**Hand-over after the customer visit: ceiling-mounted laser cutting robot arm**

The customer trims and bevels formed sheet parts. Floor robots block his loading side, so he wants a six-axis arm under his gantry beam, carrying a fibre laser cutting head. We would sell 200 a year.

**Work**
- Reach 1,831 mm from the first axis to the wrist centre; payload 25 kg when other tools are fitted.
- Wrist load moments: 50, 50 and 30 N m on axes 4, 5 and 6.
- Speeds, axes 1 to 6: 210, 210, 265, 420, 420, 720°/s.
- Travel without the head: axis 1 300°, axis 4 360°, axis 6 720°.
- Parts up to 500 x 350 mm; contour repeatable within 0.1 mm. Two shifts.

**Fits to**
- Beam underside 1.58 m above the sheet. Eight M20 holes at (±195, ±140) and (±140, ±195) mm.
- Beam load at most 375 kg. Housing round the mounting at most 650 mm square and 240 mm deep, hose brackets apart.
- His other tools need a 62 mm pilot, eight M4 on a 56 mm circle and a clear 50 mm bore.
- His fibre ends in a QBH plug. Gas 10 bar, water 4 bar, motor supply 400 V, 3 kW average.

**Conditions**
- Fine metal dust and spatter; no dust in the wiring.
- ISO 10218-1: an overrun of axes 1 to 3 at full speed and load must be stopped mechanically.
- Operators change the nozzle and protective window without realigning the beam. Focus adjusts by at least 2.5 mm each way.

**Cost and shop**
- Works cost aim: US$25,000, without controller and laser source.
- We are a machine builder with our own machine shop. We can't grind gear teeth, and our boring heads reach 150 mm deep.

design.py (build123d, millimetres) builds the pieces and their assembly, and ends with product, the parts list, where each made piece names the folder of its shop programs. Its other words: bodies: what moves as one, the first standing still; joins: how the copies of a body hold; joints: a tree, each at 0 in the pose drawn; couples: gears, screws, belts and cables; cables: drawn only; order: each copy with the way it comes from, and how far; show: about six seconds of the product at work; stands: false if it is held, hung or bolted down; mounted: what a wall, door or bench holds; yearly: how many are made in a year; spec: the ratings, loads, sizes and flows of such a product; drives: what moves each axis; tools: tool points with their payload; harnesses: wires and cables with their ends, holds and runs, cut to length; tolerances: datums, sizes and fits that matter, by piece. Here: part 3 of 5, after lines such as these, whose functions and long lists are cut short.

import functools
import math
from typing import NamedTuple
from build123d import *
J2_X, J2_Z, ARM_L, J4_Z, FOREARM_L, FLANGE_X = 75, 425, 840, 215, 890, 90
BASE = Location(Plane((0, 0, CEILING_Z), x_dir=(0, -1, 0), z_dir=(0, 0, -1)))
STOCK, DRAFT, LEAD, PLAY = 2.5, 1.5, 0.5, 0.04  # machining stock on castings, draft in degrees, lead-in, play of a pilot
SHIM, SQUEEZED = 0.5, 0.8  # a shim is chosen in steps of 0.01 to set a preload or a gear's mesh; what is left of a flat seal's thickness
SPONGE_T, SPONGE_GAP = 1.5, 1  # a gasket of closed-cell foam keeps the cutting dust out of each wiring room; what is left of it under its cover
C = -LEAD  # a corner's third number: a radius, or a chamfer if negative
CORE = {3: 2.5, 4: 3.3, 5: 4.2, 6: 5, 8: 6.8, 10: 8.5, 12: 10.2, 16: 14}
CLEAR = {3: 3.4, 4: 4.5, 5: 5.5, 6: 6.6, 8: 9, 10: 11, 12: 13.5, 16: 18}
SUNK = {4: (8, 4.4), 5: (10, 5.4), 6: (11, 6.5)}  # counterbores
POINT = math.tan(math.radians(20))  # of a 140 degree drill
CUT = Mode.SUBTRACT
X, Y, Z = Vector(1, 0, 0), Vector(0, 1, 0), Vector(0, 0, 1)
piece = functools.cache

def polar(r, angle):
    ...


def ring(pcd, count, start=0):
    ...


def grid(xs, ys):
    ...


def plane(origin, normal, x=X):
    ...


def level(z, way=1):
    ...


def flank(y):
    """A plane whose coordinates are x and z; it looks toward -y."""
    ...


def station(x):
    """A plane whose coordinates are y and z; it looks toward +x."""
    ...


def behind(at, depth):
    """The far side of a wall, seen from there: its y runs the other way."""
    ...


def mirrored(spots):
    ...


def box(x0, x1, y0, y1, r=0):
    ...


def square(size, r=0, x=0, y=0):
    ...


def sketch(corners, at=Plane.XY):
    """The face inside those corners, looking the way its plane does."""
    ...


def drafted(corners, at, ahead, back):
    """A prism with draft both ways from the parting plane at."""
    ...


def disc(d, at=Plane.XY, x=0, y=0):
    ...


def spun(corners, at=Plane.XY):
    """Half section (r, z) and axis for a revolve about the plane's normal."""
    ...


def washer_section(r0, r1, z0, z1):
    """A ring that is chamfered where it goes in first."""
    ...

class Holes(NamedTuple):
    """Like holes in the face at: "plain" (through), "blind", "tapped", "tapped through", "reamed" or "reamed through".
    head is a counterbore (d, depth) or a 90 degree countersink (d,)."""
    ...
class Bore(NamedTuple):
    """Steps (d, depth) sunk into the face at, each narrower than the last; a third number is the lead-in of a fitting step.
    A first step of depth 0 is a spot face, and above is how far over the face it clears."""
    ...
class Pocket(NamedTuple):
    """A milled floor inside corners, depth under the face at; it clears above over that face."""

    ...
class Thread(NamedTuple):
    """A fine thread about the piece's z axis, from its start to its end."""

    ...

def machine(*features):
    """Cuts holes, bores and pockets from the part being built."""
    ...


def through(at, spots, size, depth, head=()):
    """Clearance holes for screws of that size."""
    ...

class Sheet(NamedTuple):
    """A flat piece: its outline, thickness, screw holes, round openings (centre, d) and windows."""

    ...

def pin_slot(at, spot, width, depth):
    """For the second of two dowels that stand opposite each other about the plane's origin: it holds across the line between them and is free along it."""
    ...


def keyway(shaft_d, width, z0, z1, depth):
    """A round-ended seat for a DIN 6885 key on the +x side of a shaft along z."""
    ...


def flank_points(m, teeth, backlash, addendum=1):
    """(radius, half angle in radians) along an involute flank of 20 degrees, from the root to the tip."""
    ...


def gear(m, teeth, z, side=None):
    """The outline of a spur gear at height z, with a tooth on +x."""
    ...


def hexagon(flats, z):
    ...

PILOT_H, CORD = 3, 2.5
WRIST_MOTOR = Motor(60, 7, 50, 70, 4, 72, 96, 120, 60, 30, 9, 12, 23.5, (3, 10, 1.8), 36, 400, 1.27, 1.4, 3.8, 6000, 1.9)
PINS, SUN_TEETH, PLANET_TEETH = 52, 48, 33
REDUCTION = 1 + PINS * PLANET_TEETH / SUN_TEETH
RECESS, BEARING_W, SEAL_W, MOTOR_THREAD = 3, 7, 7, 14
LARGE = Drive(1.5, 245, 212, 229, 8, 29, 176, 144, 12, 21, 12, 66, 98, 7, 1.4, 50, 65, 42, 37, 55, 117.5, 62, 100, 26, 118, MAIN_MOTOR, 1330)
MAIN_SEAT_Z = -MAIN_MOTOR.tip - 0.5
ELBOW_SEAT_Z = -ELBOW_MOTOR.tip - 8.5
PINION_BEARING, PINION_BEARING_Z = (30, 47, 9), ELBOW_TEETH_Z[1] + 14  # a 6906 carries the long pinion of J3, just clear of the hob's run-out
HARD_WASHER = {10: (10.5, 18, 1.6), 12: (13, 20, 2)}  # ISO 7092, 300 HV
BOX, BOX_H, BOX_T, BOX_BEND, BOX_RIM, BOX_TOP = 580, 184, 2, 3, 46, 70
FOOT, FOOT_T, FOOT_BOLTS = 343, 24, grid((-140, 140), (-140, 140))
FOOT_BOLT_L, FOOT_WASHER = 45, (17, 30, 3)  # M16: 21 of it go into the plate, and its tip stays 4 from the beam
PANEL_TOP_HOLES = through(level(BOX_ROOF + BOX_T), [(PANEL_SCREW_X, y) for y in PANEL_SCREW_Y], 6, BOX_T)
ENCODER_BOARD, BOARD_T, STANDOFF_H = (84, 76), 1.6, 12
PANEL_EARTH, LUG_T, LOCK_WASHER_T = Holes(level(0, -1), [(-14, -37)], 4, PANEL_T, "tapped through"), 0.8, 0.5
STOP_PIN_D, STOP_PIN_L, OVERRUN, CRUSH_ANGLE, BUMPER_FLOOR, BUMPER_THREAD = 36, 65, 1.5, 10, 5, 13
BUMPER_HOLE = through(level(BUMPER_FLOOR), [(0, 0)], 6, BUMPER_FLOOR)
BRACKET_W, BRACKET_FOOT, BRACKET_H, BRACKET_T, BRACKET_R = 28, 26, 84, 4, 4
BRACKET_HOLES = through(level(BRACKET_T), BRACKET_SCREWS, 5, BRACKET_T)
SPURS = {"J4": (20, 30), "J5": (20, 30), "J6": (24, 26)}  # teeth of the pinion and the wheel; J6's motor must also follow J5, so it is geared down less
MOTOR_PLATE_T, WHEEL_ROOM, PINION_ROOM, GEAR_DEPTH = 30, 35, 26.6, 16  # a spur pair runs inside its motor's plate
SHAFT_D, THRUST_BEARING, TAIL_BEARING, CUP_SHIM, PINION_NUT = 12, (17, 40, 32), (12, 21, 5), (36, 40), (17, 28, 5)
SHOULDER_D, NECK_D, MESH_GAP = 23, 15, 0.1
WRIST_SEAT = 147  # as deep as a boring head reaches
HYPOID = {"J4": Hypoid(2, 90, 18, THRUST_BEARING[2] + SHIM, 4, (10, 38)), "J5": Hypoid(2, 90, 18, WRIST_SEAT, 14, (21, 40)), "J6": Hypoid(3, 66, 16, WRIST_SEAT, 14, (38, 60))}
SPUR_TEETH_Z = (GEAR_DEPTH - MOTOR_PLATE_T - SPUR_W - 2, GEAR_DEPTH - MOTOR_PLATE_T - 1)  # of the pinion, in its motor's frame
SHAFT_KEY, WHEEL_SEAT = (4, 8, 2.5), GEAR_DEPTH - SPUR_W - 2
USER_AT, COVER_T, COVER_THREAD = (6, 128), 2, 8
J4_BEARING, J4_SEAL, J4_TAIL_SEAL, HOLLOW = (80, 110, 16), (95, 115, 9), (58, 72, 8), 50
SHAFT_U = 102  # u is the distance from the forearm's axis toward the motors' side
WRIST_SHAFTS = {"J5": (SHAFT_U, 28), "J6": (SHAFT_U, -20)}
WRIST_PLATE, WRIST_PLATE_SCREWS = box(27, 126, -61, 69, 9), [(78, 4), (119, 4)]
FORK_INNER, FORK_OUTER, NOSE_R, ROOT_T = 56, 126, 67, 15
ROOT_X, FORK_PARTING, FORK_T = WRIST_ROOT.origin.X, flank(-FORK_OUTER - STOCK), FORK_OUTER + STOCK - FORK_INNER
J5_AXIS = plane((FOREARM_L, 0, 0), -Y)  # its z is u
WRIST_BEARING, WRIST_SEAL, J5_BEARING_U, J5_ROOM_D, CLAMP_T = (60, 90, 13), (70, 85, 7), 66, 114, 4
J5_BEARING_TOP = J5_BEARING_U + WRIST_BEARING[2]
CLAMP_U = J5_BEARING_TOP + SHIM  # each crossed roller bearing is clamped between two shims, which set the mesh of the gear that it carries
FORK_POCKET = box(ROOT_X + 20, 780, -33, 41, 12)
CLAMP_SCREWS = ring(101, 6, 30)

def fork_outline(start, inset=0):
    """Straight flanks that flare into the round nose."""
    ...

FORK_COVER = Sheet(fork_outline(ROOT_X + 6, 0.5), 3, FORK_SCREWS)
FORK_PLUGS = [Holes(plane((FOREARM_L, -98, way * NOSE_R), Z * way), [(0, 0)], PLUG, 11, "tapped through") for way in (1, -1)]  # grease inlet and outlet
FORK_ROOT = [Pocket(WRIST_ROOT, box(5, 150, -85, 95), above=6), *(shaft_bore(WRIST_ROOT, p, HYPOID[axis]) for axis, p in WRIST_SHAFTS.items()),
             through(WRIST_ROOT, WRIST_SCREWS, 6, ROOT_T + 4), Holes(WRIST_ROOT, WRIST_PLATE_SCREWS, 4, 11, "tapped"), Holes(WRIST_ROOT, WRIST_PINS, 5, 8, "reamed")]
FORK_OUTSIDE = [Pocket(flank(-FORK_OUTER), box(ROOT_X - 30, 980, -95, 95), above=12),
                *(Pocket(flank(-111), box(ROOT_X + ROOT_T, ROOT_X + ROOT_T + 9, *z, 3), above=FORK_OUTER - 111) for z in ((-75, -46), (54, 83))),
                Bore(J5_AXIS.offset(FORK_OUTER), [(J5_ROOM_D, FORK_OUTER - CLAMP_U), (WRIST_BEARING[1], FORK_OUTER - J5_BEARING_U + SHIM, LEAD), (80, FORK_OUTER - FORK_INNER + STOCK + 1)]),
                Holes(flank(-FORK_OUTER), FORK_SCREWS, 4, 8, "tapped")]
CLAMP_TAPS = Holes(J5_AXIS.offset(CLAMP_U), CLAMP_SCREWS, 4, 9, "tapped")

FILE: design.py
FORK_INSIDE = [Bore(behind(J5_AXIS.offset(FORK_INNER), 0), [(2 * NOSE_R + 10, 0), (WRIST_SEAL[1], WRIST_SEAL[2], LEAD)], STOCK + 1),
               Pocket(behind(flank(-43), 0), box(ROOT_X + ROOT_T, ROOT_X + ROOT_T + 24, -95, 95), above=20)]


@piece
def wrist_arm_body():
    """As cast, and solid."""
    with BuildPart() as body:
        extrude(sketch(mirrored(fork_outline(ROOT_X + 10)), behind(FORK_PARTING, 0)), FORK_T, taper=DRAFT)
        extrude(disc(2 * NOSE_R - 8, behind(J5_AXIS.offset(FORK_INNER), 0)), STOCK, taper=10)
        extrude(sketch(mirrored(box(ROOT_X - 5, ROOT_X + ROOT_T + 4, -62, 70, 5)), behind(FORK_PARTING, 0)), FORK_OUTER + STOCK - WRIST_PLATE[0][0], taper=DRAFT)
    return body.part


@piece
def wrist_arm_room():
    """The pocket for the shafts and the room for the gears, open toward the cover."""
    with BuildPart() as room:
        extrude(sketch(mirrored(FORK_POCKET), behind(FORK_PARTING, 0)), FORK_T - 8, taper=2)
        revolve(*spun([(0, FORK_OUTER + 12), (J5_ROOM_D / 2 - 2, FORK_OUTER + 12), (J5_ROOM_D / 2 - 4, CLAMP_U + STOCK, 3), (39, CLAMP_U + STOCK, 3), (37, 50), (0, 50)], J5_AXIS))
    return room.part


@piece
def make_wrist_arm():
    with BuildPart() as fork:
        add(wrist_arm_body())
        add(wrist_arm_room(), mode=CUT)
        machine(*FORK_ROOT, *FORK_OUTSIDE, *FORK_INSIDE, CLAMP_TAPS, *FORK_PLUGS)
    return fork.part


@piece
def make_wrist_cover():
    with BuildPart() as cover:
        FORK_COVER.build()
    return cover.part


# ---------------------------------------------------------------- J5: hub, clamp ring and gears along u
BOSS_U, HUB_PILOT, HUB_D, HUB_SCREWS = 47, 60, 90, [polar(39.75, way * a) for a in (48, 100, 152) for way in (1, -1)]
HUB_PIN, RING_SCREWS, RING_PIN = [polar(39.75, 74)], ring(50, 8, 22.5), ring(50, 2)
HUB_BEARING_U = J5_BEARING_TOP - THRUST_BEARING[2]
HUB_BORE, HUB_FLOOR, HUB_SHOULDER, WEB_T = THRUST_BEARING[1] / 2, HUB_BEARING_U - SHIM, J5_BEARING_U - SHIM, 8
J5_RING_FACE, J6_RING_FACE = (SHAFT_U - HYPOID[axis].mesh for axis in WRIST_SHAFTS)
J5_HUB = [(17, BOSS_U - RECESS), ((HUB_PILOT - PLAY) / 2, BOSS_U - RECESS, C), ((HUB_PILOT - PLAY) / 2, BOSS_U), (HUB_D / 2, BOSS_U, C), (HUB_D / 2, FORK_INNER - 1, C), (WRIST_SEAL[0] / 2, FORK_INNER - 1),
          (WRIST_SEAL[0] / 2, HUB_SHOULDER, -1), (WRIST_BEARING[0] / 2, HUB_SHOULDER), (WRIST_BEARING[0] / 2, J5_BEARING_TOP, C), (HUB_BORE, J5_BEARING_TOP, C),
          (HUB_BORE, HUB_FLOOR), (17, HUB_FLOOR)]
HUB_HOLES = through(level(FORK_INNER - 1), HUB_SCREWS, 4, FORK_INNER - 1 - BOSS_U, SUNK[4])
HUB_FEATURES = [HUB_HOLES, Holes(level(FORK_INNER - 1), HUB_PIN, 4, FORK_INNER - 1 - BOSS_U, "reamed through"),
                Holes(level(J5_BEARING_TOP), RING_SCREWS, 5, 11, "tapped"), Holes(level(J5_BEARING_TOP), RING_PIN, 4, 7, "reamed")]
CLAMP_RING = washer_section(41, J5_ROOM_D / 2 - 1, CLAMP_U, CLAMP_U + CLAMP_T)
CLAMP_HOLES = through(level(CLAMP_U + CLAMP_T), CLAMP_SCREWS, 4, CLAMP_T, (9.2,))
J5_WEB = level(J5_BEARING_TOP + WEB_T)
J5_RING_HOLES = through(J5_WEB, RING_SCREWS, 5, WEB_T, SUNK[5])
J5_RING_PINS = [Holes(J5_WEB, RING_PIN[:1], 4, WEB_T), pin_slot(J5_WEB, RING_PIN[1], 4, WEB_T)]  # one dowel of the hub enters a round hole, the other a radial slot


@piece
def make_j5_hub():
    with BuildPart() as hub:
        revolve(*spun(J5_HUB))
        machine(*HUB_FEATURES)
    return hub.part


@piece
def make_clamp_ring():
    with BuildPart() as clamp:
        revolve(*spun(CLAMP_RING))
        machine(CLAMP_HOLES)
    return clamp.part


@piece
def make_j5_ring_gear():
    """It is drawn to its pitch surface, without the spiral teeth"""
    u = J5_BEARING_TOP
    with BuildPart() as wheel:
        revolve(*spun([(17, u), (35, u), (35, u + 1), (39.5, u + 1), (39.5, u + 5.5), (52, u + 5.5, C), (52, J5_RING_FACE, -1), (38, J5_RING_FACE, -1), (38, u + WEB_T), (17, u + WEB_T)]))
        machine(J5_RING_HOLES, *J5_RING_PINS)
    return wheel.part


# The bevel pinion is one piece with its shaft, which runs in two 30203 inside the hub. The J6 ring gear is pressed onto its splined end.
# A shim at each end of the cones sets the mounting distance of the gear there; the lapped bevel pair is so set to 0.01 of backlash.
BEVEL_M, BEVEL_PINION, BEVEL_WHEEL, BEVEL_W, BEVEL_BACKLASH = 2, 27, 40, 9, 0.01
SPLINE_TEETH, SPLINE_FLANK = 15, [(7.4, 0.135), (7.9, 0.105), (8.4, 0.062)]  # DIN 5480, 17 x 1
BEVEL_END = Holes(level(J6_RING_FACE - 0.5), [(0, 0)], 6, 15, "tapped")


def spline(u):
    return gear(0, SPLINE_TEETH, u, SPLINE_FLANK)


@piece
def make_j6_ring_gear():
    """It is drawn to its pitch surface, without the spiral teeth"""
    u, web, face = J5_BEARING_TOP + SHIM, J5_BEARING_TOP + WEB_T + 0.5, J6_RING_FACE
    with BuildPart() as wheel:
        revolve(*spun([(0, u), (12, u), (14, u + 1), (14, web), (35, web, C), (35, face, -1), (22, face), (21, face - 2), (14, face - 2), (13, face), (0, face)]))
        extrude(spline(u), face - u, dir=Z, mode=CUT)
    return wheel.part


def bevel_flank(teeth, cone, tilt):
    """Half a tooth's angle, in radians, at that tilt from the axis: a spherical involute of 20 degrees."""
    base = math.asin(math.sin(cone) * math.cos(math.radians(20)))
    unwound = lambda a: math.acos(math.cos(a) / math.cos(base)) / math.sin(base) - math.acos(math.tan(base) / math.tan(a))
    return (math.pi / 2 - BEVEL_BACKLASH / 2 / BEVEL_M) / teeth + unwound(cone) - unwound(max(tilt, base + 1e-9))


def bevel_gear(teeth, mate, hub):
    """Within a part: straight bevel teeth whose apex is the origin; hub goes on from the back cone's foot to the toe."""
    cone, z = math.atan2(teeth, mate), BEVEL_M * mate / 2
    sin, cos = math.sin(cone), math.cos(cone)
    heel = lambda up: (BEVEL_M * teeth / 2 + up * cos, z - up * sin)
    toe = lambda up: tuple(v * (1 - BEVEL_W * cos / z) for v in heel(up))
    tilts = [math.atan2(*heel(BEVEL_M * up)) for up in (-1.25, -0.8, 0, 1)]
    sections = [gear(0, teeth, z * k, [(k * z * math.tan(a), bevel_flank(teeth, cone, a)) for a in tilts]) for k in (0.6, 1.15)]
    loft(sections, ruled=True)
    extrude(disc(4 * z, level(1.15 * z)), z)
    revolve(*spun([toe(-3), toe(3), heel(3), heel(-3), *hub]), mode=Mode.INTERSECT)
    revolve(*spun([toe(-3), heel(-3), *hub]))


@piece
def make_bevel_pinion():
    r = THRUST_BEARING[0] / 2
    with BuildPart() as pinion:
        bevel_gear(BEVEL_PINION, BEVEL_WHEEL, [(23, 43), (SHOULDER_D / 2, 43), (SHOULDER_D / 2, HUB_FLOOR), (r, HUB_FLOOR), (r, J5_BEARING_TOP), (0, J5_BEARING_TOP), (0, 33.9)])
        extrude(spline(J5_BEARING_TOP), BEVEL_END.at.origin.Z - J5_BEARING_TOP, dir=Z)
        machine(BEVEL_END)
    return pinion.part


# ---------------------------------------------------------------- J6: wrist housing and hollow flange; z runs from the wrist's centre to the flange
WRIST_REAR, WRIST_FRONT, WRIST_R, WRIST_ROOM_R = -46, 65, 54, 43
J6_BEARING_Z, J6_TAIL_SEAL, J6_NUT_T = WRIST_FRONT - WRIST_BEARING[2], (55, 68, 8), 11
J6_SPLINE_M, J6_SPLINE_TEETH, J6_SPLINE_Z = 0.5, 113, (22, 33.5)  # the bevel wheel is pressed onto this involute spline, up to the thread's shoulder; the hob runs out between them
J6_SPLINE_R = J6_SPLINE_M * (J6_SPLINE_TEETH / 2 + 1)
J6_AXIS = station(0)
J5_SIDE = plane((0, -BOSS_U, 0), -Y)
CAP_T, J6_CAP_SCREWS = 11, ring(98.5, 8, 22.5)
J6_SHOULDER = J6_BEARING_Z - J6_NUT_T - 0.5
J6_THREAD = Thread(True, WRIST_BEARING[0], 2, J6_SHOULDER, J6_BEARING_Z - 2)
FLANGE_PILOT, FLANGE_SCREWS, FLANGE_PIN = 62, ring(56, 8, 22.5), [polar(28, 0)]

J6_SPINDLE = [(HOLLOW / 2, WRIST_REAR, 1), (J6_TAIL_SEAL[0] / 2, WRIST_REAR, -0.7), (J6_TAIL_SEAL[0] / 2, J6_SPLINE_Z[0]), (J6_SPLINE_R, J6_SPLINE_Z[0] + 2),
              (J6_SPLINE_R, J6_SPLINE_Z[1]), (J6_TAIL_SEAL[0] / 2, J6_SPLINE_Z[1]), (J6_TAIL_SEAL[0] / 2, J6_SHOULDER),
              *J6_THREAD.corners(J6_BEARING_Z + 2), (WRIST_BEARING[0] / 2, J6_BEARING_Z + 2), (WRIST_BEARING[0] / 2, WRIST_FRONT), (WRIST_SEAL[0] / 2, WRIST_FRONT, -1), (WRIST_SEAL[0] / 2, FLANGE_X - 6, C),
              (FLANGE_PILOT / 2, FLANGE_X - 6), (FLANGE_PILOT / 2, FLANGE_X, -0.3), (HOLLOW / 2, FLANGE_X, -0.3)]
FLANGE_HOLES = [Holes(level(FLANGE_X), FLANGE_SCREWS, 4, 8, "tapped"), Holes(level(FLANGE_X), FLANGE_PIN, 4, 6, "reamed")]
J6_CAP = [(41, WRIST_FRONT + SHIM), (45.05, WRIST_FRONT + SHIM), (45.05, WRIST_FRONT), (WRIST_R, WRIST_FRONT, C),
          (WRIST_R, WRIST_FRONT + CAP_T, -2), (WRIST_SEAL[1] / 2, WRIST_FRONT + CAP_T, C), (WRIST_SEAL[1] / 2, WRIST_FRONT + CAP_T - WRIST_SEAL[2]),
          (41, WRIST_FRONT + CAP_T - WRIST_SEAL[2])]
J6_CAP_HOLES = through(level(WRIST_FRONT + CAP_T), J6_CAP_SCREWS, 4, CAP_T, (7.5, 4.4))
WRIST_NOSE = [Bore(J6_AXIS.offset(WRIST_FRONT), [(2 * WRIST_R + 8, 0), (WRIST_BEARING[1], WRIST_BEARING[2] + SHIM, LEAD), (2 * WRIST_ROOM_R, WRIST_FRONT - 16)], 6),
              Holes(J6_AXIS.offset(WRIST_FRONT), J6_CAP_SCREWS, 4, 11, "tapped")]
WRIST_TAIL = [Bore(behind(J6_AXIS.offset(WRIST_REAR), 0), [(2 * WRIST_R, 0), (J6_TAIL_SEAL[1], J6_TAIL_SEAL[2], LEAD), (J6_TAIL_SEAL[0] + 4, 16)], 6)]
WRIST_BOSS = [Bore(J5_SIDE, [(HUB_D + 2, 0), (HUB_PILOT, 26, LEAD)], 8), Holes(J5_SIDE, HUB_SCREWS, 4, 9.5, "tapped"), Holes(J5_SIDE, HUB_PIN, 4, 6, "reamed")]
WRIST_CORE = [(0, WRIST_REAR - 30), (27, WRIST_REAR - 30), (27, WRIST_REAR + 14), (35, WRIST_REAR + 14, 4), (WRIST_ROOM_R - STOCK, 16, 30), (WRIST_ROOM_R - STOCK, WRIST_FRONT + 30), (0, WRIST_FRONT + 30)]


@piece
def wrist_housing_body():
    """As cast, and solid."""
    with BuildPart() as body:
        revolve(*spun([(0, WRIST_REAR - 6), (42, WRIST_REAR - 6), (51, -10, 60), (WRIST_R, 40, 200), (WRIST_R, WRIST_FRONT + 6), (0, WRIST_FRONT + 6)], J6_AXIS))
        add(drafted(box(WRIST_REAR - 4, WRIST_FRONT + 4, -70, 70), flank(0), 70, 70), mode=Mode.INTERSECT)
        extrude(disc(HUB_D + 2.6, flank(0)), BOSS_U + STOCK, taper=DRAFT)
    return body.part


@piece
def make_wrist_housing():
    with BuildPart() as housing:
        add(wrist_housing_body())
        revolve(*spun(WRIST_CORE, J6_AXIS), mode=CUT)
        machine(*WRIST_NOSE, *WRIST_TAIL, *WRIST_BOSS)
    return housing.part


def j6_spline(z, tight=0):
    """Its teeth run on past the spindle's tips, so that only the flanks bear."""
    return gear(0, J6_SPLINE_TEETH, z, flank_points(J6_SPLINE_M, J6_SPLINE_TEETH, tight, 1.2))


@piece
def make_j6_spindle():
    start, end = J6_SPLINE_Z
    with BuildPart() as spindle:
        revolve(*spun(J6_SPINDLE))
        extrude(Face(Wire.make_circle(J6_SPLINE_R + 1, level(start)), [j6_spline(start).outer_wire()]), end - start, dir=Z, mode=CUT)
        machine(*FLANGE_HOLES)
    return spindle.part


@piece
def make_j6_cap():
    with BuildPart() as cap:
        revolve(*spun(J6_CAP))
        machine(J6_CAP_HOLES)
    return cap.part


@piece
def make_bevel_wheel():
    r = J6_SPLINE_R - 1.9 * J6_SPLINE_M
    with BuildPart() as wheel:
        bevel_gear(BEVEL_WHEEL, BEVEL_PINION, [(37, 30.5), (35, 30.5), (35, J6_SHOULDER), (r, J6_SHOULDER), (r, 24)])
        extrude(j6_spline(J6_SPLINE_Z[0], 0.02), J6_SHOULDER - J6_SPLINE_Z[0], dir=Z, mode=CUT)
    return wheel.part


# ---------------------------------------------------------------- Cutting head; the beam runs along z, BEAM_X from the flange
BEAM_X, STEM_END, STEM_D, ADAPTER_D, ADAPTER_T, BLOCK = 178, 82, 32, 82, 10, 56
ADAPTER = [(0, 0), ((FLANGE_PILOT + PLAY) / 2, 0), ((FLANGE_PILOT + PLAY) / 2, -4, C), (ADAPTER_D / 2, -4, C), (ADAPTER_D / 2, ADAPTER_T, -1), (STEM_D / 2, ADAPTER_T, 3),
           (STEM_D / 2, STEM_END + RECESS, C), (0, STEM_END + RECESS)]
ADAPTER_HOLES = through(level(ADAPTER_T), FLANGE_SCREWS, 4, ADAPTER_T, SUNK[4])
STEM_PIN = [(0, -11)]
ADAPTER_FEATURES = [ADAPTER_HOLES, Holes(level(ADAPTER_T), FLANGE_PIN, 4, ADAPTER_T, "reamed through"), Holes(level(STEM_END + RECESS), [(0, 0)], 10, 22, "tapped"),
                    Holes(level(STEM_END + RECESS), STEM_PIN, 4, 7, "reamed")]


@piece
def make_head_adapter():
    with BuildPart() as adapter:
        revolve(*spun(ADAPTER))
        machine(*ADAPTER_FEATURES)
    return adapter.part


HOLDER_FRONT, HOLDER_TOP, BODY_TOP, BODY_END = BEAM_X - BLOCK / 2, -135, -125, 20
HEAD_SCREWS = grid((-22, 22), (-117, 12))
HOLDER_REAR, HOLDER_SIDE, HOLDER_ROOF = behind(station(STEM_END), 0), flank(-BLOCK / 2), level(HOLDER_TOP, -1)
SENSOR_POCKET, SENSOR_DEPTH = box(STEM_END + 8, HOLDER_FRONT - 8, -110, -22, 8.5), 42
SENSOR_BOARD, SENSOR_BOARD_HOLES, SENSOR_BOARD_AT = (44, 44), tuple(grid((-18, 18), (-18, 18))), ((STEM_END + HOLDER_FRONT) / 2, -48)
SENSOR_FLOOR = HOLDER_SIDE.offset(-SENSOR_DEPTH)
SENSOR_COVER = Sheet(box(STEM_END + 1, HOLDER_FRONT - 1, -133, -6, 4), COVER_T, grid((STEM_END + 7, HOLDER_FRONT - 7), (-127.5, -12)))
SENSOR_GASKET = SENSOR_COVER._replace(thick=SPONGE_T, windows=[SENSOR_POCKET])
HOSE_BRACKET = plane((STEM_END + BRACKET_FOOT + 2, 0, HOLDER_TOP), -Z)
GLAND_HOLE = Holes(HOLDER_ROOF, [(127, 0)], 12, 26, "tapped through", fine=1.5)
PROBE_GLAND = Holes(level(BODY_END), [(128, -17)], 12, 10, "tapped", fine=1.5)  # the probe's coaxial lead leaves by the lower end
PROBE_WAY = Holes(PROBE_GLAND.at, PROBE_GLAND.spots, 8, BODY_END - SENSOR_POCKET[2][1] + 3)
STEM_SCREW = through(station(HOLDER_FRONT), [(0, 0)], 10, HOLDER_FRONT - STEM_END - RECESS, (18, 44))
SENSOR_TAPS = Holes(SENSOR_FLOOR, [(SENSOR_BOARD_AT[0] + x, SENSOR_BOARD_AT[1] + z) for x, z in SENSOR_BOARD_HOLES], 3, 5, "tapped")
HOLDER_FEATURES = [Bore(HOLDER_REAR, [(STEM_D + PLAY, RECESS, LEAD)]), Holes(HOLDER_REAR.offset(-RECESS), mirrored(STEM_PIN), 4, 7, "reamed"), STEM_SCREW, Holes(station(HOLDER_FRONT), HEAD_SCREWS, 4, 10, "tapped"),
                   Pocket(HOLDER_SIDE, SENSOR_POCKET, SENSOR_DEPTH), Holes(HOLDER_SIDE, SENSOR_COVER.screws, 4, COVER_THREAD, "tapped"), SENSOR_TAPS,
                   GLAND_HOLE, PROBE_GLAND, PROBE_WAY, Holes(HOSE_BRACKET, BRACKET_HOLES.spots, 5, 9.5, "tapped")]
HOLDER_BLOCK = (STEM_END, HOLDER_FRONT, -BLOCK / 2, BLOCK / 2, HOLDER_TOP, BODY_END)


@piece
def make_head_holder():
    with BuildPart() as holder:
        extrude(sketch(box(*HOLDER_BLOCK[:4], 1), level(HOLDER_TOP)), BODY_END - HOLDER_TOP)
        machine(*HOLDER_FEATURES)
    return holder.part


# Optics: 100 mm collimator and 125 mm focusing lens, 30 mm across
TUBE_THREAD, CONE_THREAD, RING_THREAD, SPIGOT, LENS_D, LENS_T, APERTURE, RING_T = (36, 1.5), (44, 1), (32, 0.75), 12, 30, 6, 27, 4
COLLIMATOR_TOP, COLLIMATOR_LENS, FOCUS_LENS, FOCUS_END, CONE_END, CERAMIC_END, NOZZLE_TIP = -191, -134, 42, 72, 146, 156, 168
WATER_AT, WATER_PORTS, GAS_Z = (21, -12), (-100, -4), 107
BODY_SIDE = flank(-BLOCK / 2)
BEAM_WAY = Bore(level(BODY_END), [(TUBE_THREAD[0] - TUBE_THREAD[1], BODY_END - BODY_TOP)])
TUBE_TAPS = [Holes(at, [(0, 0)], TUBE_THREAD[0], SPIGOT + 2, "tapped through", fine=TUBE_THREAD[1]) for at in (level(BODY_END), level(BODY_TOP, -1))]
WATER_PLUGS = [Holes(at, spots, 8, 11, "tapped") for at, spots in ((level(BODY_END), [WATER_AT]), (level(BODY_TOP, -1), mirrored([WATER_AT])))]
WATER_WAY = [Holes(plug.at, plug.spots, CORE[8], (BODY_END - BODY_TOP) / 2 + 1, "blind") for plug in WATER_PLUGS]  # drilled from both ends
WATER_HOLES = Holes(BODY_SIDE, [(WATER_AT[0], z) for z in WATER_PORTS], 5, 6, "tapped")
BODY_HOLES = through(station(BLOCK / 2), HEAD_SCREWS, 4, BLOCK, (8, 14))
BODY_FEATURES = [BEAM_WAY, *TUBE_TAPS, *WATER_PLUGS, *WATER_WAY, WATER_HOLES,
                 Holes(BODY_SIDE, WATER_HOLES.spots, CORE[5], BLOCK / 2 + WATER_AT[1], "blind"), BODY_HOLES]


@piece
def make_head_body():
    with BuildPart() as body:
        extrude(sketch(square(BLOCK, 1), level(BODY_TOP)), BODY_END - BODY_TOP)
        machine(*BODY_FEATURES)
    return body.part


def cell(floor, way, depth=LENS_T):
    """A seat for a lens that comes in against way, and the thread of its ring; gives the outline from the thread's mouth, and the thread."""
    shoulder, r = floor + way * (depth - 2), LENS_D / 2 + 0.05
    thread = Thread(False, *RING_THREAD, shoulder + way * (RING_T + 4), shoulder + way * 2)
    return [*thread.corners(shoulder), (r, shoulder), (r, floor)], thread


def spigot(size, face, way, male=True):
    return Thread(male, *size, face + way * SPIGOT, face + way * 2.5) if male else Thread(False, *size, face, face + way * (SPIGOT + 0.5))


# The collimating lens is clamped in a cell. Three cone points bear on the cell's 45 degree flank: they hold it on its floor
# and shift it by 0.5 each way, which centres the beam in the nozzle by 0.6
BARREL_D, CELL_FLOOR, CENTRING_L = 44, COLLIMATOR_LENS + 2, 8
COLLIMATOR_CELL, COLLIMATOR_RING = cell(COLLIMATOR_LENS, -1)
LENS_CELL = [(APERTURE / 2, CELL_FLOOR), (21, CELL_FLOOR, C), (21, CELL_FLOOR - 3), (18.2, CELL_FLOOR - 5.8), (18.2, COLLIMATOR_RING.start), *COLLIMATOR_CELL, (APERTURE / 2, COLLIMATOR_LENS)]
CENTRING_TAPS = [Holes(plane((*polar(27, a), CELL_FLOOR - 5.375), Vector(*polar(1, a)), Z), [(0, 0)], 3, 5.5, "tapped through") for a in (0, 120, 240)]
CLAMP_Z, NECK_R, NECK_END = COLLIMATOR_TOP + 19, 27, COLLIMATOR_TOP + 9  # the focus ring turns on the tube's neck
DOG_D, DOG_L, DOG_SCREW_L, GROOVE_Z, GROOVE_DEPTH = 2.5, 1.25, 6, COLLIMATOR_TOP + 4.5, 1.5
CLAMP_TAP, KEY_TAP = (Holes(plane((29 * way, 0, CLAMP_Z), X * way, Z), [(0, 0)], d, 7.5, "tapped through") for way, d in ((1, 6), (-1, 4)))
NECK_GROOVE = [(NECK_R - 0.05 - deep, GROOVE_Z + way * (DOG_D + 0.1) / 2) for deep, way in ((0, 1), (GROOVE_DEPTH, 1), (GROOVE_DEPTH, -1), (0, -1))]
COLLIMATOR_THREAD = spigot(TUBE_THREAD, BODY_TOP, 1)
COLLIMATOR = [(APERTURE / 2, BODY_TOP + SPIGOT), *COLLIMATOR_THREAD.corners(BODY_TOP), (27, BODY_TOP, C), (27, BODY_TOP - 26), (29, BODY_TOP - 28), (29, NECK_END, C),
              (NECK_R - 0.05, NECK_END), *NECK_GROOVE, (NECK_R - 0.05, COLLIMATOR_TOP, C), (BARREL_D / 2, COLLIMATOR_TOP, C), (BARREL_D / 2, CELL_FLOOR), (APERTURE / 2, CELL_FLOOR)]
FOCUS_CELL, FOCUS_RING = cell(FOCUS_LENS, 1)
FOCUS_THREADS = [spigot(TUBE_THREAD, BODY_END, -1), spigot(CONE_THREAD, FOCUS_END, -1, False), FOCUS_RING]
FOCUS_TUBE = [(APERTURE / 2, BODY_END - SPIGOT), *FOCUS_THREADS[0].corners(BODY_END), (26, BODY_END, -1), (26, FOCUS_END, C),
              *FOCUS_THREADS[1].corners(FOCUS_END - SPIGOT - 3), (18, FOCUS_END - SPIGOT - 3), (18, FOCUS_RING.start), *FOCUS_CELL, (APERTURE / 2, FOCUS_LENS)]
SPANNER_HOLES = [Holes(plane((26 * way, 0, FOCUS_END - 34), X * way, Z), [(0, 0)], 8, 4, "blind") for way in (1, -1)]
# The protective window lies in a drawer, which comes out to the front after two screws. The gas presses it onto the drawer's ledge,
# and a lip seal under it bears on the slot's floor
WINDOW_D, WINDOW_T, WINDOW_BORE, LEDGE_T, WINDOW_SEAL_T = 25.4, 4, 21, 2, 3.6
DRAWER_FACE, SLOT_W, SLOT_H, SLOT_DEPTH = plane((16, 0, 88), X, Y), 36, 9, 31.5  # its coordinates are y, and z from the slot's middle
DRAWER_FRONT, DRAWER_T, DRAWER_SCREWS = box(-20.5, 20.5, -12.5, 12.5, 4), 5, [(11, -8.5), (-11, 8.5)]
SLOT, TONGUE = (box(play - SLOT_W / 2, SLOT_W / 2 - play, play - SLOT_H / 2, SLOT_H / 2 - play, 4.3) for play in (0, 0.08))
WINDOW_TOP = DRAWER_FACE.origin.Z - SLOT_H / 2 + LEDGE_T
DRAWER_SLOT = [Pocket(DRAWER_FACE, box(-30, 30, -13.5, 13.5), above=11), Pocket(DRAWER_FACE, SLOT, SLOT_DEPTH), Holes(DRAWER_FACE, DRAWER_SCREWS, 3, 7, "tapped")]
DRAWER_BACK = DRAWER_FACE.offset(SPONGE_GAP)
DRAWER_HOLES = through(DRAWER_BACK.offset(DRAWER_T), DRAWER_SCREWS, 3, DRAWER_T)
DRAWER_GASKET = Sheet(DRAWER_FRONT, SPONGE_T, DRAWER_SCREWS, windows=[SLOT], screw=3)
TONGUE_L, TONGUE_Z = SPONGE_GAP + SLOT_DEPTH - 0.5, DRAWER_FACE.origin.Z + TONGUE[2][1]
WINDOW_SEAT = Bore(level(TONGUE_Z), [(WINDOW_D + 0.1, TONGUE_Z - WINDOW_TOP), (WINDOW_BORE, SLOT_H)])
# The ceramic ring doesn't turn: a spigot centres it, a dowel clocks it and a nut draws it on. A spring pin leads from its contact to a coaxial socket
CERAMIC_D, CERAMIC_FLANGE, CERAMIC_SPIGOT, CERAMIC_O_RING, CONTACT_R = 28, 4, 12, (12, 1.5), 11
CONE_START, NUT_TOP, NUT_R = 114, CONE_END - 9, 17
CONE_THREADS = [spigot(CONE_THREAD, FOCUS_END, -1), Thread(True, 30, 1, CONE_END, NUT_TOP + 2.5)]
O_RING_SEAT, O_RING_FLOOR = 16, CONE_END - SQUEEZED * CERAMIC_O_RING[1]
CONE = [(APERTURE / 2, FOCUS_END - SPIGOT), *CONE_THREADS[0].corners(FOCUS_END), (26, FOCUS_END, C), (26, CONE_START), (NUT_R, NUT_TOP), *CONE_THREADS[1].corners(NUT_TOP)[::-1],
        (O_RING_SEAT / 2, CONE_END), (O_RING_SEAT / 2, O_RING_FLOOR), (CERAMIC_SPIGOT / 2, O_RING_FLOOR), (CERAMIC_SPIGOT / 2, CONE_START), (WINDOW_BORE / 2, CONE_START), (WINDOW_BORE / 2, FOCUS_END + 4), (APERTURE / 2, FOCUS_END)]
GAS_FACE, PROBE_FACE = plane((0, -25, GAS_Z), -Y), plane((0, -20, 122), -Y)
GAS_PORT = [Bore(GAS_FACE, [(11, 0)], 2), Holes(GAS_FACE, [(0, 0)], 5, 15.5, "tapped through")]
PROBE_PORT = [Bore(PROBE_FACE, [(10, 0)], 6), Holes(PROBE_FACE, [(0, 0)], 6, 8.5, "tapped", fine=0.75)]
CERAMIC_PIN = Holes(level(CONE_END), [(0, CONTACT_R)], 2, 4.5, "reamed")
CONTACT_HOLE = Holes(level(CONE_END), [(0, -CONTACT_R)], 3, CONE_END - PROBE_FACE.origin.Z, "reamed")
NUT_THREAD, NUT_LIP = Thread(False, 30, 1, NUT_TOP + 1, CONE_END), CONE_END + CERAMIC_FLANGE
CERAMIC_NUT = [*NUT_THREAD.corners(NUT_LIP - 1), (CERAMIC_D / 2 + 0.2, NUT_LIP - 1), (CERAMIC_D / 2 + 0.2, NUT_LIP), (12.2, NUT_LIP), (12.2, NUT_LIP + 2), (NUT_R - 2, NUT_LIP + 2), (NUT_R, NUT_LIP - 1), (NUT_R, NUT_TOP + 1, C)]
RING_PINS = Holes(level(RING_T), ring(29, 2), 1.2, 1.5, "blind")
LENS_RING_THREAD = Thread(True, *RING_THREAD, RING_T, 0)
LENS_RING = washer_section(APERTURE / 2, RING_THREAD[0] / 2, 0, RING_T)
NOZZLE_THREAD = Thread(True, 14, 1, CERAMIC_END - 7, CERAMIC_END - 2)
NOZZLE = [(4, CERAMIC_END - 7), *NOZZLE_THREAD.corners(CERAMIC_END), (11, CERAMIC_END, -0.3), (11, CERAMIC_END + 3), (2.5, NOZZLE_TIP), (1, NOZZLE_TIP),
          (1, CERAMIC_END + 6 + 3 * POINT), (4, CERAMIC_END + 6)]


@piece
def make_collimator_tube():
    with BuildPart() as tube:
        revolve(*spun(COLLIMATOR))
        machine(*CENTRING_TAPS, CLAMP_TAP, KEY_TAP)
    return tube.part


@piece
def make_lens_cell():
    with BuildPart() as lens_cell:
        revolve(*spun(LENS_CELL))
    return lens_cell.part


@piece
def make_focus_tube():
    with BuildPart() as tube:
        revolve(*spun(FOCUS_TUBE))
        machine(*SPANNER_HOLES)
    return tube.part


@piece
def make_nozzle_cone():
    with BuildPart() as cone:
        revolve(*spun(CONE))
        machine(*DRAWER_SLOT, *GAS_PORT, *PROBE_PORT, CERAMIC_PIN, CONTACT_HOLE)
    return cone.part


@piece
def make_window_drawer():
    with BuildPart() as drawer:
        extrude(sketch(DRAWER_FRONT, DRAWER_BACK), DRAWER_T)
        extrude(sketch(TONGUE, DRAWER_BACK), -TONGUE_L)
        machine(WINDOW_SEAT, DRAWER_HOLES)
    return drawer.part


@piece
def make_ceramic_nut():
    with BuildPart() as nut:
        revolve(*spun(CERAMIC_NUT))
    return nut.part


@piece
def make_lens_ring():
    with BuildPart() as lens_ring:
        revolve(*spun(LENS_RING))
        machine(RING_PINS)
    return lens_ring.part


@piece
def make_nozzle():
    with BuildPart() as nozzle:
        revolve(*spun(NOZZLE))
    return nozzle.part


@piece
def make_lens():
    with BuildPart() as lens:
        revolve(*spun([(0, 0), (LENS_D / 2, 0), (LENS_D / 2, LENS_T), (APERTURE / 2 - 0.5, LENS_T), (6, LENS_T + 1.6, 40), (0, LENS_T + 1.6)]))
    return lens.part


@piece
def make_window():
    with BuildPart() as window:
        extrude(disc(WINDOW_D), WINDOW_T)
    return window.part


@piece
def make_window_seal():
    """A face seal whose groove opens toward the gas."""
    bore, r = WINDOW_BORE / 2, WINDOW_D / 2
    with BuildPart() as seal:
        revolve(*spun([(bore, 0), (r, 0), (r, WINDOW_SEAL_T), (bore, WINDOW_SEAL_T), (bore, WINDOW_SEAL_T - 0.9), (r - 1, WINDOW_SEAL_T / 2), (bore, 0.9)]))
    return seal.part


CERAMIC_THREAD = Thread(False, 14, 1, CERAMIC_END, CERAMIC_END - 8)


@piece
def make_ceramic_ring():
    """It insulates the nozzle, which is the height sensor's probe."""
    spigot_r, r = CERAMIC_SPIGOT / 2 - 0.03, CERAMIC_D / 2
    with BuildPart() as ceramic:
        revolve(*spun([(4.5, CONE_END - 3.5), (spigot_r, CONE_END - 3.5, -0.3), (spigot_r, CONE_END), (r, CONE_END), (r, NUT_LIP), (12, NUT_LIP), (12, CERAMIC_END), (7, CERAMIC_END),
                       (7, CERAMIC_THREAD.end), (4.5, CERAMIC_THREAD.end)]))
        extrude(disc(CERAMIC_PIN.d + 0.3, CERAMIC_PIN.at, *CERAMIC_PIN.spots[0]), 2.5, mode=CUT)
    return ceramic.part


PROBE_SOCKET_L, PROBE_THREAD = 10, Thread(True, 6, 0.75, -5, 0)


@piece
def make_probe_socket():
    """An SMA socket whose shell, the guard, is insulated from its thread."""
    with BuildPart() as socket:
        extrude(hexagon(8, 0), 2.5)
        revolve(*spun([(0, PROBE_FACE.origin.Y + CONTACT_R - 1), (0.6, PROBE_FACE.origin.Y + CONTACT_R - 1), (0.6, PROBE_THREAD.start), (3, PROBE_THREAD.start, -0.4), (3, PROBE_SOCKET_L, -0.3), (0, PROBE_SOCKET_L)]))
    return socket.part


@piece
def make_contact_pin():
    """A double-ended spring pin in an insulating sleeve that is pressed in, as it stands between the ceramic ring at z = 0 and the socket's centre pin."""
    r, reach = CONTACT_HOLE.d / 2 + 0.03, CONTACT_HOLE.depth - 0.6
    with BuildPart() as pin:
        revolve(*spun([(0, 0), (0.6, 0), (0.6, -0.5), (r, -0.5), (r, 3 - reach, -0.3), (0.6, 3 - reach), (0.6, -reach), (0, -reach)]))
    return pin.part


# The fibre's socket is screwed home in a slide. A ring lifts the slide by 2 each way, which moves the focus by 3 each way from 1 under the nozzle.
# Three dog-point screws in a groove of the tube's neck hold the ring captive. A fourth runs in the slide's keyway, so that fibre and hoses
# never turn and the slide can't leave; a thumb screw only clamps the setting
LOCK_TOP, SLIDE_END, SOCKET_FOOT, SOCKET_TOP, PLUG_TOP = COLLIMATOR_TOP - 10, COLLIMATOR_TOP + 30, -210, -245, -400
QBH_THREAD = Thread(True, *TUBE_THREAD, SOCKET_FOOT + SPIGOT, SOCKET_FOOT)
SLIDE_R, LIFT_THREAD = (BARREL_D - PLAY) / 2, (46, 1)
SLIDE_THREADS = [Thread(True, *LIFT_THREAD, SOCKET_FOOT, COLLIMATOR_TOP - 3), spigot(TUBE_THREAD, SOCKET_FOOT, 1, False)]
FOCUS_SLIDE = [(17, SLIDE_END), (SLIDE_R, SLIDE_END, C), (SLIDE_R, SLIDE_THREADS[0].end), (LIFT_THREAD[0] / 2, SLIDE_THREADS[0].end), (LIFT_THREAD[0] / 2, SOCKET_FOOT, -0.7),
               *SLIDE_THREADS[1].corners(SOCKET_FOOT + SPIGOT + 3), (17, SOCKET_FOOT + SPIGOT + 3)]
SLIDE_KEYWAY = keyway(BARREL_D, DOG_D + 0.1, CLAMP_Z - 2 - DOG_D / 2, CLAMP_Z + 2 + DOG_D / 2, GROOVE_DEPTH)
LOCK_R = NECK_R + 5
FOCUS_LOCK = [(LIFT_THREAD[0] / 2, LOCK_TOP, -0.2), (LOCK_R, LOCK_TOP, C), (LOCK_R, NECK_END - 0.5, C), (NECK_R, NECK_END - 0.5, -0.3), (NECK_R, COLLIMATOR_TOP), (LIFT_THREAD[0] / 2, COLLIMATOR_TOP, -0.2)]
DOG_TAPS = [Holes(plane((*polar(LOCK_R, a), GROOVE_Z), Vector(*polar(1, a)), Z), [(0, 0)], 4, LOCK_R - NECK_R + 0.3, "tapped through") for a in (60, 180, 300)]
FOCUS_LOCK_THREAD = Thread(False, *LIFT_THREAD, COLLIMATOR_TOP, LOCK_TOP)
FOCUS_LOCK_HOLES = [Holes(plane((0, LOCK_R * way, (LOCK_TOP + COLLIMATOR_TOP) / 2), Y * way), [(0, 0)], 4, 3, "blind") for way in (1, -1)]
THUMB_L = 10
WATER_STUB_L = 24
PLUG_STUBS = [plane((0, 0, SOCKET_TOP - z), -Y) for z in (62, 40)]  # for its cooling water


@piece
def make_focus_slide():
    with BuildPart() as slide:
        revolve(*spun(FOCUS_SLIDE))
        machine(SLIDE_KEYWAY)
    return slide.part


@piece
def make_thumb_screw():
    """M6 with a brass tip, which is the origin."""
    with BuildPart() as screw:
        revolve(*spun([(0, 0), (2, 0), (2, 2), (3, 2.5), (3, THUMB_L), (9, THUMB_L, C), (9, THUMB_L + 5, C), (0, THUMB_L + 5)]))
    return screw.part


@piece
def make_dog_screw():
    """M4 with a dog point, which is the origin."""
    with BuildPart() as screw:
        revolve(*spun([(0, 0), (DOG_D / 2, 0), (DOG_D / 2, DOG_L), (2, DOG_L + 0.4), (2, DOG_SCREW_L, -0.4), (0, DOG_SCREW_L)]))
        extrude(hexagon(2, DOG_SCREW_L), -2, mode=CUT)
    return screw.part


@piece
def make_focus_ring():
    with BuildPart() as lock:
        revolve(*spun(FOCUS_LOCK))
        machine(*FOCUS_LOCK_HOLES, *DOG_TAPS)
    return lock.part


@piece
def make_fibre_socket():
    """QBH bayonet receptacle."""
    with BuildPart() as socket:
        revolve(*spun([(8, QBH_THREAD.start), (18, QBH_THREAD.start, C), (18, SOCKET_FOOT), (22, SOCKET_FOOT), (22, SOCKET_FOOT - 14), (19, SOCKET_FOOT - 15), (19, SOCKET_TOP, -1.5),
                       (9.02, SOCKET_TOP, C), (9.02, SOCKET_FOOT - 5), (8, SOCKET_FOOT - 5)]))
    return socket.part


@piece
def make_fibre_plug():
    """QBH plug, with its bend guard and two push-in water stubs."""
    with BuildPart() as plug:
        revolve(*spun([(0, SOCKET_FOOT - 5), (9, SOCKET_FOOT - 5, C), (9, SOCKET_TOP - 1), (10.5, SOCKET_TOP - 1), (10.5, SOCKET_TOP - 70, -1), (7, SOCKET_TOP - 72), (6, PLUG_TOP, -1), (0, PLUG_TOP)]))
        extrude([disc(10, at) for at in PLUG_STUBS], WATER_STUB_L)
    return plug.part


FITTING_L, FITTING_THREAD = 17, Thread(True, 5, 0.8, -4, 0)


@piece
def make_push_fitting():
    """M5 stud for a 6 mm hose."""
    with BuildPart() as fitting:
        extrude(hexagon(9, 0), 6)
        revolve(*spun([(0, -4), (2.5, -4), (2.5, 0), (4.4, 0), (4.4, 6), (5, 6), (5, FITTING_L, C), (0, FITTING_L)]))
        extrude(disc(2.6, level(-4)), FITTING_L + 4, mode=CUT)
    return fitting.part


@piece
def make_gland(cable_d):
    with BuildPart() as gland:
        extrude(hexagon(15, 0), 3.5)
        revolve(*spun([(0, -8), (6, -8), (6, 5.5), (8.35, 5.5), (8.35, 16), (6, 22), (0, 22)]))
        extrude(disc(cable_d, level(-8)), 30, mode=CUT)
    return gland.part


BALANCER_L = 140


@piece
def make_balancer():
    """A spring balancer that carries the head's hoses; its eye is the origin."""
    with BuildPart() as balancer:
        revolve(*spun([(0, -26), (46, -26, 16), (46, 26, 16), (0, 26)], plane((0, 0, 76), X, Y)))
        extrude(sketch(box(-12, 12, -12, 40, 11), station(-3)), 6)
        extrude(disc(12, station(-3)), 6, mode=CUT)
        extrude(disc(14, level(115)), BALANCER_L - 115)
    return balancer.part


HANGER_DROP, HANGER_BAR = 30, 10


@piece
def make_hose_hanger():
    """The eye at the end of the balancer's line, with the bar that the hose pack is tied under."""
    with BuildPart() as hanger:
        extrude(sketch(box(-7, 7, -7, HANGER_DROP, 6), flank(-1.5)), 3, dir=Y)
        extrude(disc(6, flank(-1.5)), -3, mode=CUT)
        extrude(disc(HANGER_BAR, station(0), 0, HANGER_DROP), 25, both=True)
    return hanger.part


@piece
def make_sensor_cover():
    with BuildPart() as cover:
        SENSOR_COVER.build()
    return cover.part


# ---------------------------------------------------------------- How it is put together
PLACES, BODIES, JOINS, JOINTS, COUPLES = {}, {"frame": []}, [], [], []
LENGTHS = (6, 8, 10, 12, 16, 20, 25, 30, 35, 40, 45, 50, 55, 60)
KIND = {"ISO4762": "Cap screw", "ISO7380": "Button screw", "ISO10642": "Countersunk screw", "ISO4017": "Hexagon bolt"}
STANDARD = {}  # name: how it is bought
FLIP, ALONG_X = Rot(180, 0, 0), J6_AXIS.location


def point(place, *p):
    return [round(v, 4) for v in (place * Pos(*p)).position]


def heading(place, *v):
    return [round(c, 6) for c in (place * Pos(*(v or (0, 0, 1)))).position - place.position]


def copies(name, body, *places):
    """Adds copies of a piece to a body and gives their names."""
    known = PLACES.setdefault(name, [])
    names = [f"{name}-{len(known) + k + 1}" for k in range(len(places))]
    known += places
    BODIES.setdefault(body, []).extend(names)
    return names


def step(names, way=None, travel=0):
    return {"put": names, **({"from": way, "travel": travel} if way else {})}


def fit(name, body, place, side=0, travel=0, press=None):
    """The step that brings one copy in from its own +z (side 1) or -z (side -1); press names the copy that grips it."""
    names = copies(name, body, place)
    JOINS.extend([names[0], press, "press"] for _ in range(bool(press)))
    return step(names, side and heading(place, 0, 0, side), travel)


def group(name, steps, way, travel):
    return [{"group": name, "steps": steps}, step(["@" + name], way, travel)]


def last(name):
    return f"{name}-{len(PLACES[name])}"


def standard(name, bought):
    STANDARD[name] = bought
    return name


def screws(body, places, d, length, kind="ISO4762", way=0):
    name = standard(f"{KIND[kind]} M{d}x{length}", f"{kind} M{d}x{length}")
    return step(copies(name, body, *places), heading(places[0]), max(length, way) + 4)


def fasten(body, frame, holes, thread, kind="ISO4762", lift=0, way=0):
    """Screws through those holes: the longest that a thread of that depth takes. way is how far they come, if further than their length."""
    d = next(size for size, clear in CLEAR.items() if clear == holes.d)
    grip = holes.depth + lift - (holes.head[1] if len(holes.head) == 2 else 0)
    return screws(body, [frame * p for p in holes.places(lift)], d, max(n for n in LENGTHS if n <= grip + thread - 0.9), kind, way)


def carrier_bolts(body, frame, holes, d):
    washers = copies(f"Hard washer M{d.carrier_screw}", body, *(frame * p for p in holes.places()))
    return [step(washers, heading(frame * holes.at.location), 10), fasten(body, frame, holes, d.carrier_taps.depth, lift=HARD_WASHER[d.carrier_screw][2])]


def plugs(body, frame, holes, sunk=0, kind="Plug screw"):
    places, size = [frame * p for p in holes.places(-sunk)], f"M{holes.d}x{holes.d}"
    return step(copies(standard(f"{kind} {size}", f"ISO4026 {size}"), body, *places), heading(places[0]), holes.d + 4)


def earth_screw(body, frame, hole, length):
    """A serrated washer bites through the paint; the earth wire's lug lies between it and the screw's head."""
    face = frame * hole.places()[0]
    screw = copies(standard(f"Earth screw M4x{length}", f"ISO4762 M4x{length}"), body, face * Pos(0, 0, LOCK_WASHER_T + LUG_T))
    return [fit("Lock washer M4", body, face, 1, 10), step(screw, heading(face), length + 4)]


def dowels(body, frame, holes, length, host):
    """Pressed into those holes, to half a millimetre above the floor."""
    names = copies(standard(f"Dowel {holes.d}x{length}", f"ISO2338 {holes.d}x{length}"), body, *(frame * p for p in holes.places(0.5 - holes.depth)))
    JOINS.extend([name, host, "press"] for name in names)
    return step(names, heading(frame * holes.at.location), length + 2)


def o_ring(body, place, bore, cord):
    return {**step(copies(standard(f"O-ring {bore}x{cord}", f"ORING {bore}x{cord}"), body, place)), "in_place": "opened"}


def sized(kind, size):
    return f"{kind} {'x'.join(map(str, size))}"


def seal(body, place, size, host, travel, from_inside=False):
    """place is the middle of the face that it is pressed by. Its open side faces the grease, whether it goes in from outside or from the gear case."""
    return fit(sized("Lip seal", size), body, place * (FLIP if from_inside else Pos(0, 0, -size[2])), -1 if from_inside else 1, travel, host)


def bearing(size, place, turning, standing, side, travel):
    names = copies(sized("Inner ring", size), turning, place) + copies(sized("Outer ring", size), standing, place)
    return step(names, heading(place, 0, 0, side), travel)


def pressed_bearing(size, place, turning, standing, side, travel, shaft):
    """Its inner ring is tight on the shaft, and its outer ring floats."""
    put = bearing(size, place, turning, standing, side, travel)
    JOINS.append([put["put"][0], shaft, "press"])
    return put


def shim(body, place, bore, d, side, travel):
    return fit(sized("Shim", (bore, d)), body, place, side, travel)


def key(body, place, width, length):
    return step(copies(sized("Key", (width, width, length)), body, place), heading(place, 1, 0, 0), width + 2)


def end_screw(body, face, d, washer_d, thick, length):
    """A washer and a screw that draw a gear onto its shaft; face looks outward."""
    return [fit(sized("Washer", (d, washer_d)), body, face, 1, 10), screws(body, [face * Pos(0, 0, thick)], d, length)]


def hinge(name, on, moves, place, **more):
    JOINTS.append({"name": name, "type": "hinge", "on": on, "moves": moves, "at": point(place, 0, 0, 0), "axis": heading(place), **more})


def follow(name, drive, ratio, between, unit=False):
    COUPLES.append({"follows": name, "drive": drive, "ratio": ratio, "between": between, **({"unit": True} if unit else {})})


def motor(axis, size, m, body, place, angle):
    """The bought motor with its key and O-ring; gives the steps and the rotor's place."""
    rotor = place * Rot(0, 0, angle)
    hinge(f"{axis} rotor", body, f"{axis} rotor", place)
    names = [*copies(f"{size} stator", body, place), *copies(f"{size} rotor", f"{axis} rotor", rotor), *copies(f"{size} brake", body, place), *copies(f"{size} encoder", body, place)]
    MOTORS[axis] = (place, names)
    return [step(names), key(f"{axis} rotor", rotor * m.key_place, *m.key[:2]), o_ring(body, place * Pos(0, 0, 0.4 * CORD - PILOT_H), m.o_ring, CORD)], rotor


MOTORS = {}

def main_joint(axis, size, d, housing, case_body, case, carrier_body, carrier, sign, motor_turn):
    """Seal, bearing, reducer and motor of J1, J2 or J3. sign is how the carrier turns in the case as the axis turns."""
    turn = (case.inverse() * carrier).orientation.Z
    sleeve, throw, shaft = case * Rot(0, 0, REDUCTION * turn), -PINS * turn, f"{axis} sleeve"
    cranks = [carrier * Pos(*p) for p in ring(2 * d.crank_r, 3)]
    unit = [*copies(f"{size} reducer case", case_body, case), *copies(f"{size} reducer carrier", carrier_body, carrier), *copies(f"{size} reducer sleeve", shaft, sleeve)]
    hinge(shaft, case_body, shaft, case)
    follow(shaft, axis, sign * REDUCTION, [unit[2], unit[1]], True)
    for k, place in enumerate(cranks, 1):
        unit += copies(f"{size} reducer crank", f"{axis} crank {k}", place * Rot(0, 0, throw))
        hinge(f"{axis} crank {k}", carrier_body, f"{axis} crank {k}", place)
        follow(f"{axis} crank {k}", shaft, -PINS / REDUCTION, [unit[-1], unit[2]], True)
    for letter, e in (("A", d.throw), ("B", -d.throw)):
        unit += copies(f"{size} reducer disc {letter}", f"{axis} disc {letter}", carrier * Pos(*polar(e, throw)))
        hinge(f"{axis} disc {letter}", f"{axis} crank 1", f"{axis} disc {letter}", cranks[0] * Pos(*polar(e, throw)), range=[-360 * PINS, 360 * PINS])
        follow(f"{axis} disc {letter}", f"{axis} crank 1", -1, [unit[-1], unit[3]], True)
    reducer = [step(unit), fit(f"{size} centre wheel", shaft, sleeve, 1, 30), fasten(shaft, sleeve, d.wheel_holes, d.wheel_taps.depth),
               bearing((d.neck, d.bearing_d, BEARING_W), case * Pos(0, 0, d.bearing_z), shaft, case_body, 1, 12), o_ring(case_body, case * Pos(0, 0, d.o_ring_z), d.case_d - 5, 3)]
    pinion_angle = -d.wheel_teeth / d.pinion_teeth * REDUCTION * turn + (d.pinion_teeth + 1) % 2 * 180 / d.pinion_teeth
    stator, inward = case * Pos(d.offset, 0, d.motor_z) * Rot(0, 0, motor_turn), heading(case, 0, 0, -1)
    drive, rotor = motor(axis, f"{size} motor", d.motor, case_body, stator, pinion_angle - motor_turn)
    if d is LARGE:
        drive += [fit(f"{size} pinion", f"{axis} rotor", rotor, -1, 35), *end_screw(f"{axis} rotor", rotor * Pos(0, 0, MAIN_SEAT_Z) * FLIP, 5, 20, 1.6, 12)]
    else:  # the bearing is pressed onto the loose pinion, so that no force passes through the motor
        pinion = [fit(f"{size} pinion", f"{axis} rotor", rotor), pressed_bearing(PINION_BEARING, stator * Pos(0, 0, PINION_BEARING_Z), f"{axis} rotor", case_body, -1, 35, "Small pinion-1")]
        drive += [*group(f"{axis} pinion", pinion, inward, 35), screws(f"{axis} rotor", [rotor * Pos(0, 0, ELBOW_SEAT_Z) * FLIP], 5, 20)]
    follow(f"{axis} rotor", shaft, -d.wheel_teeth / d.pinion_teeth, [last(f"{size} pinion"), last(f"{size} centre wheel")])
    return [seal(case_body, case * Pos(0, 0, d.seal_z) * FLIP, (d.tube_d, d.seal_d, SEAL_W), housing, d.seal_z, True),
            *group(f"{axis} reducer", reducer, inward, d.seal_z), fasten(case_body, case, d.case_holes, 2 * d.case_screw + 1),
            fit(f"{size} cable tube", carrier_body, carrier, -1, d.tube_end + 4), fasten(carrier_body, carrier, d.tube_holes, d.tube_taps.depth),
            *group(f"{axis} motor", drive, heading(case), 130), fasten(case_body, stator, d.motor.holes, MOTOR_THREAD, way=d.motor.cap)]


def gear_train(axis, body, face, shaft_at, motor_at):
    """Hypoid pinion, bearings, spur pair and motor of a wrist axis; face is that of the housing. Gives the shaft's steps and the motor's."""
    toward, h = math.degrees(math.atan2(shaft_at[1] - motor_at[1], shaft_at[0] - motor_at[0])), HYPOID[axis]
    (pinion_teeth, wheel_teeth), spur = SPURS[axis], "J6 spur" if axis == "J6" else "Spur"
    name, shaft = f"{axis} shaft", face * Pos(*shaft_at) * Rot(0, 0, toward + 180 + 180 / wheel_teeth)
    at, way = lambda z: shaft * Pos(0, 0, z), h.seat + 25
    hinge(name, body, name, shaft)
    pinion = [fit(f"{axis} hypoid pinion", name, shaft), bearing(THRUST_BEARING, at(-h.seat), name, body, 1, way), fit("Pinion nut", name, at(h.heel + PINION_NUT[2]) * FLIP, -1, 25 - h.heel),
              key(name, at(WHEEL_SEAT + 1) * Pos(SHAFT_D / 2 - SHAFT_KEY[2], 0, 0), *SHAFT_KEY[:2]), fit(f"{spur} wheel", name, at(GEAR_DEPTH), 1, 20),
              pressed_bearing(TAIL_BEARING, at(GEAR_DEPTH), name, body, 1, 10, f"{axis} hypoid pinion-1")]
    steps = [shim(body, at(-h.seat - SHIM), *CUP_SHIM, 1, way), *group(name, pinion, heading(face), h.seat + 55), shim(body, at(h.heel), *CUP_SHIM, 1, way)]
    if h.seat == WRIST_SEAT:
        steps.append(fit("Bearing spacer", body, shaft, 1, way))
    stator = face * Pos(*motor_at, MOTOR_PLATE_T) * Rot(0, 0, 90 * (axis != "J4"))
    drive, rotor = motor(axis, "Wrist motor", WRIST_MOTOR, body, stator, toward - 90 * (axis != "J4"))
    drive += [fit(f"{spur} pinion", f"{axis} rotor", rotor, -1, 15), *end_screw(f"{axis} rotor", rotor * Pos(0, 0, SPUR_TEETH_Z[0]) * FLIP, 3, 12, 1, 8)]
    follow(f"{axis} rotor", name, -wheel_teeth / pinion_teeth, [last(f"{spur} pinion"), last(f"{spur} wheel")])
    return steps, [*group(f"{axis} motor", drive, heading(face), 35), fasten(body, stator, WRIST_MOTOR.holes, 8)]


def cover(name, body, place, sheet, thread, kind="ISO7380"):
    return [fit(name, body, place, 1, 30), fasten(body, place, sheet.holes, thread, kind)]


def gasket(name, body, face):
    return fit(f"{name} gasket", body, face, 1, 10)


def on_gasket(frame, face):
    """Where a cover lies."""
    return frame * face.offset(SPONGE_GAP).location


def bumpers(name, body, frame, seats):
    return [s for seat in seats for s in (fit(name, body, frame * seat.location, 1, 10), fasten(body, frame * seat.location, BUMPER_HOLE, BUMPER_THREAD, way=60))]


def bracket(body, place, thread=10):
    return [fit("Cable bracket", body, place, 1, 100), fasten(body, place, BRACKET_HOLES, thread)]


def board(name, body, wall, holes):
    """A board on four stand-offs; wall lies under its middle."""
    posts = copies("Stand-off", body, *(wall * Pos(*p) for p in holes))
    top = wall * Pos(0, 0, STANDOFF_H)
    return [step(posts, heading(wall), 8), fit(name, body, top, 1, 50), screws(body, [top * Pos(*p, BOARD_T) for p in holes], 3, 6)]


def round_socket(name, nut, body, face, wall):
    return [fit(name, body, face, 1, 30), fit(nut, body, face * Pos(0, 0, -wall) * FLIP, 1, 20)]


def foot_bolt(place):
    """Washer and bolt come in from the side, above the turret."""
    path = [[55 * v for v in heading(place)], [2 * v for v in (place.position - BASE.position - Vector(heading(place)) * FOOT_T)]]
    return [{"put": copies("Foot washer", "frame", place), "path": path}, {"put": screws("frame", [place * Pos(0, 0, FOOT_WASHER[2])], 16, FOOT_BOLT_L, "ISO4017")["put"], "path": path}]


def box_panel(place):
    return [step(copies("Box panel", "frame", place), heading(place, 1, 0, 0), 90), fasten("frame", place, PANEL_TOP_HOLES, 11, "ISO7380", way=BOX_H + 30)]


Y_AXIS = plane((0, 0, 0), Y).location
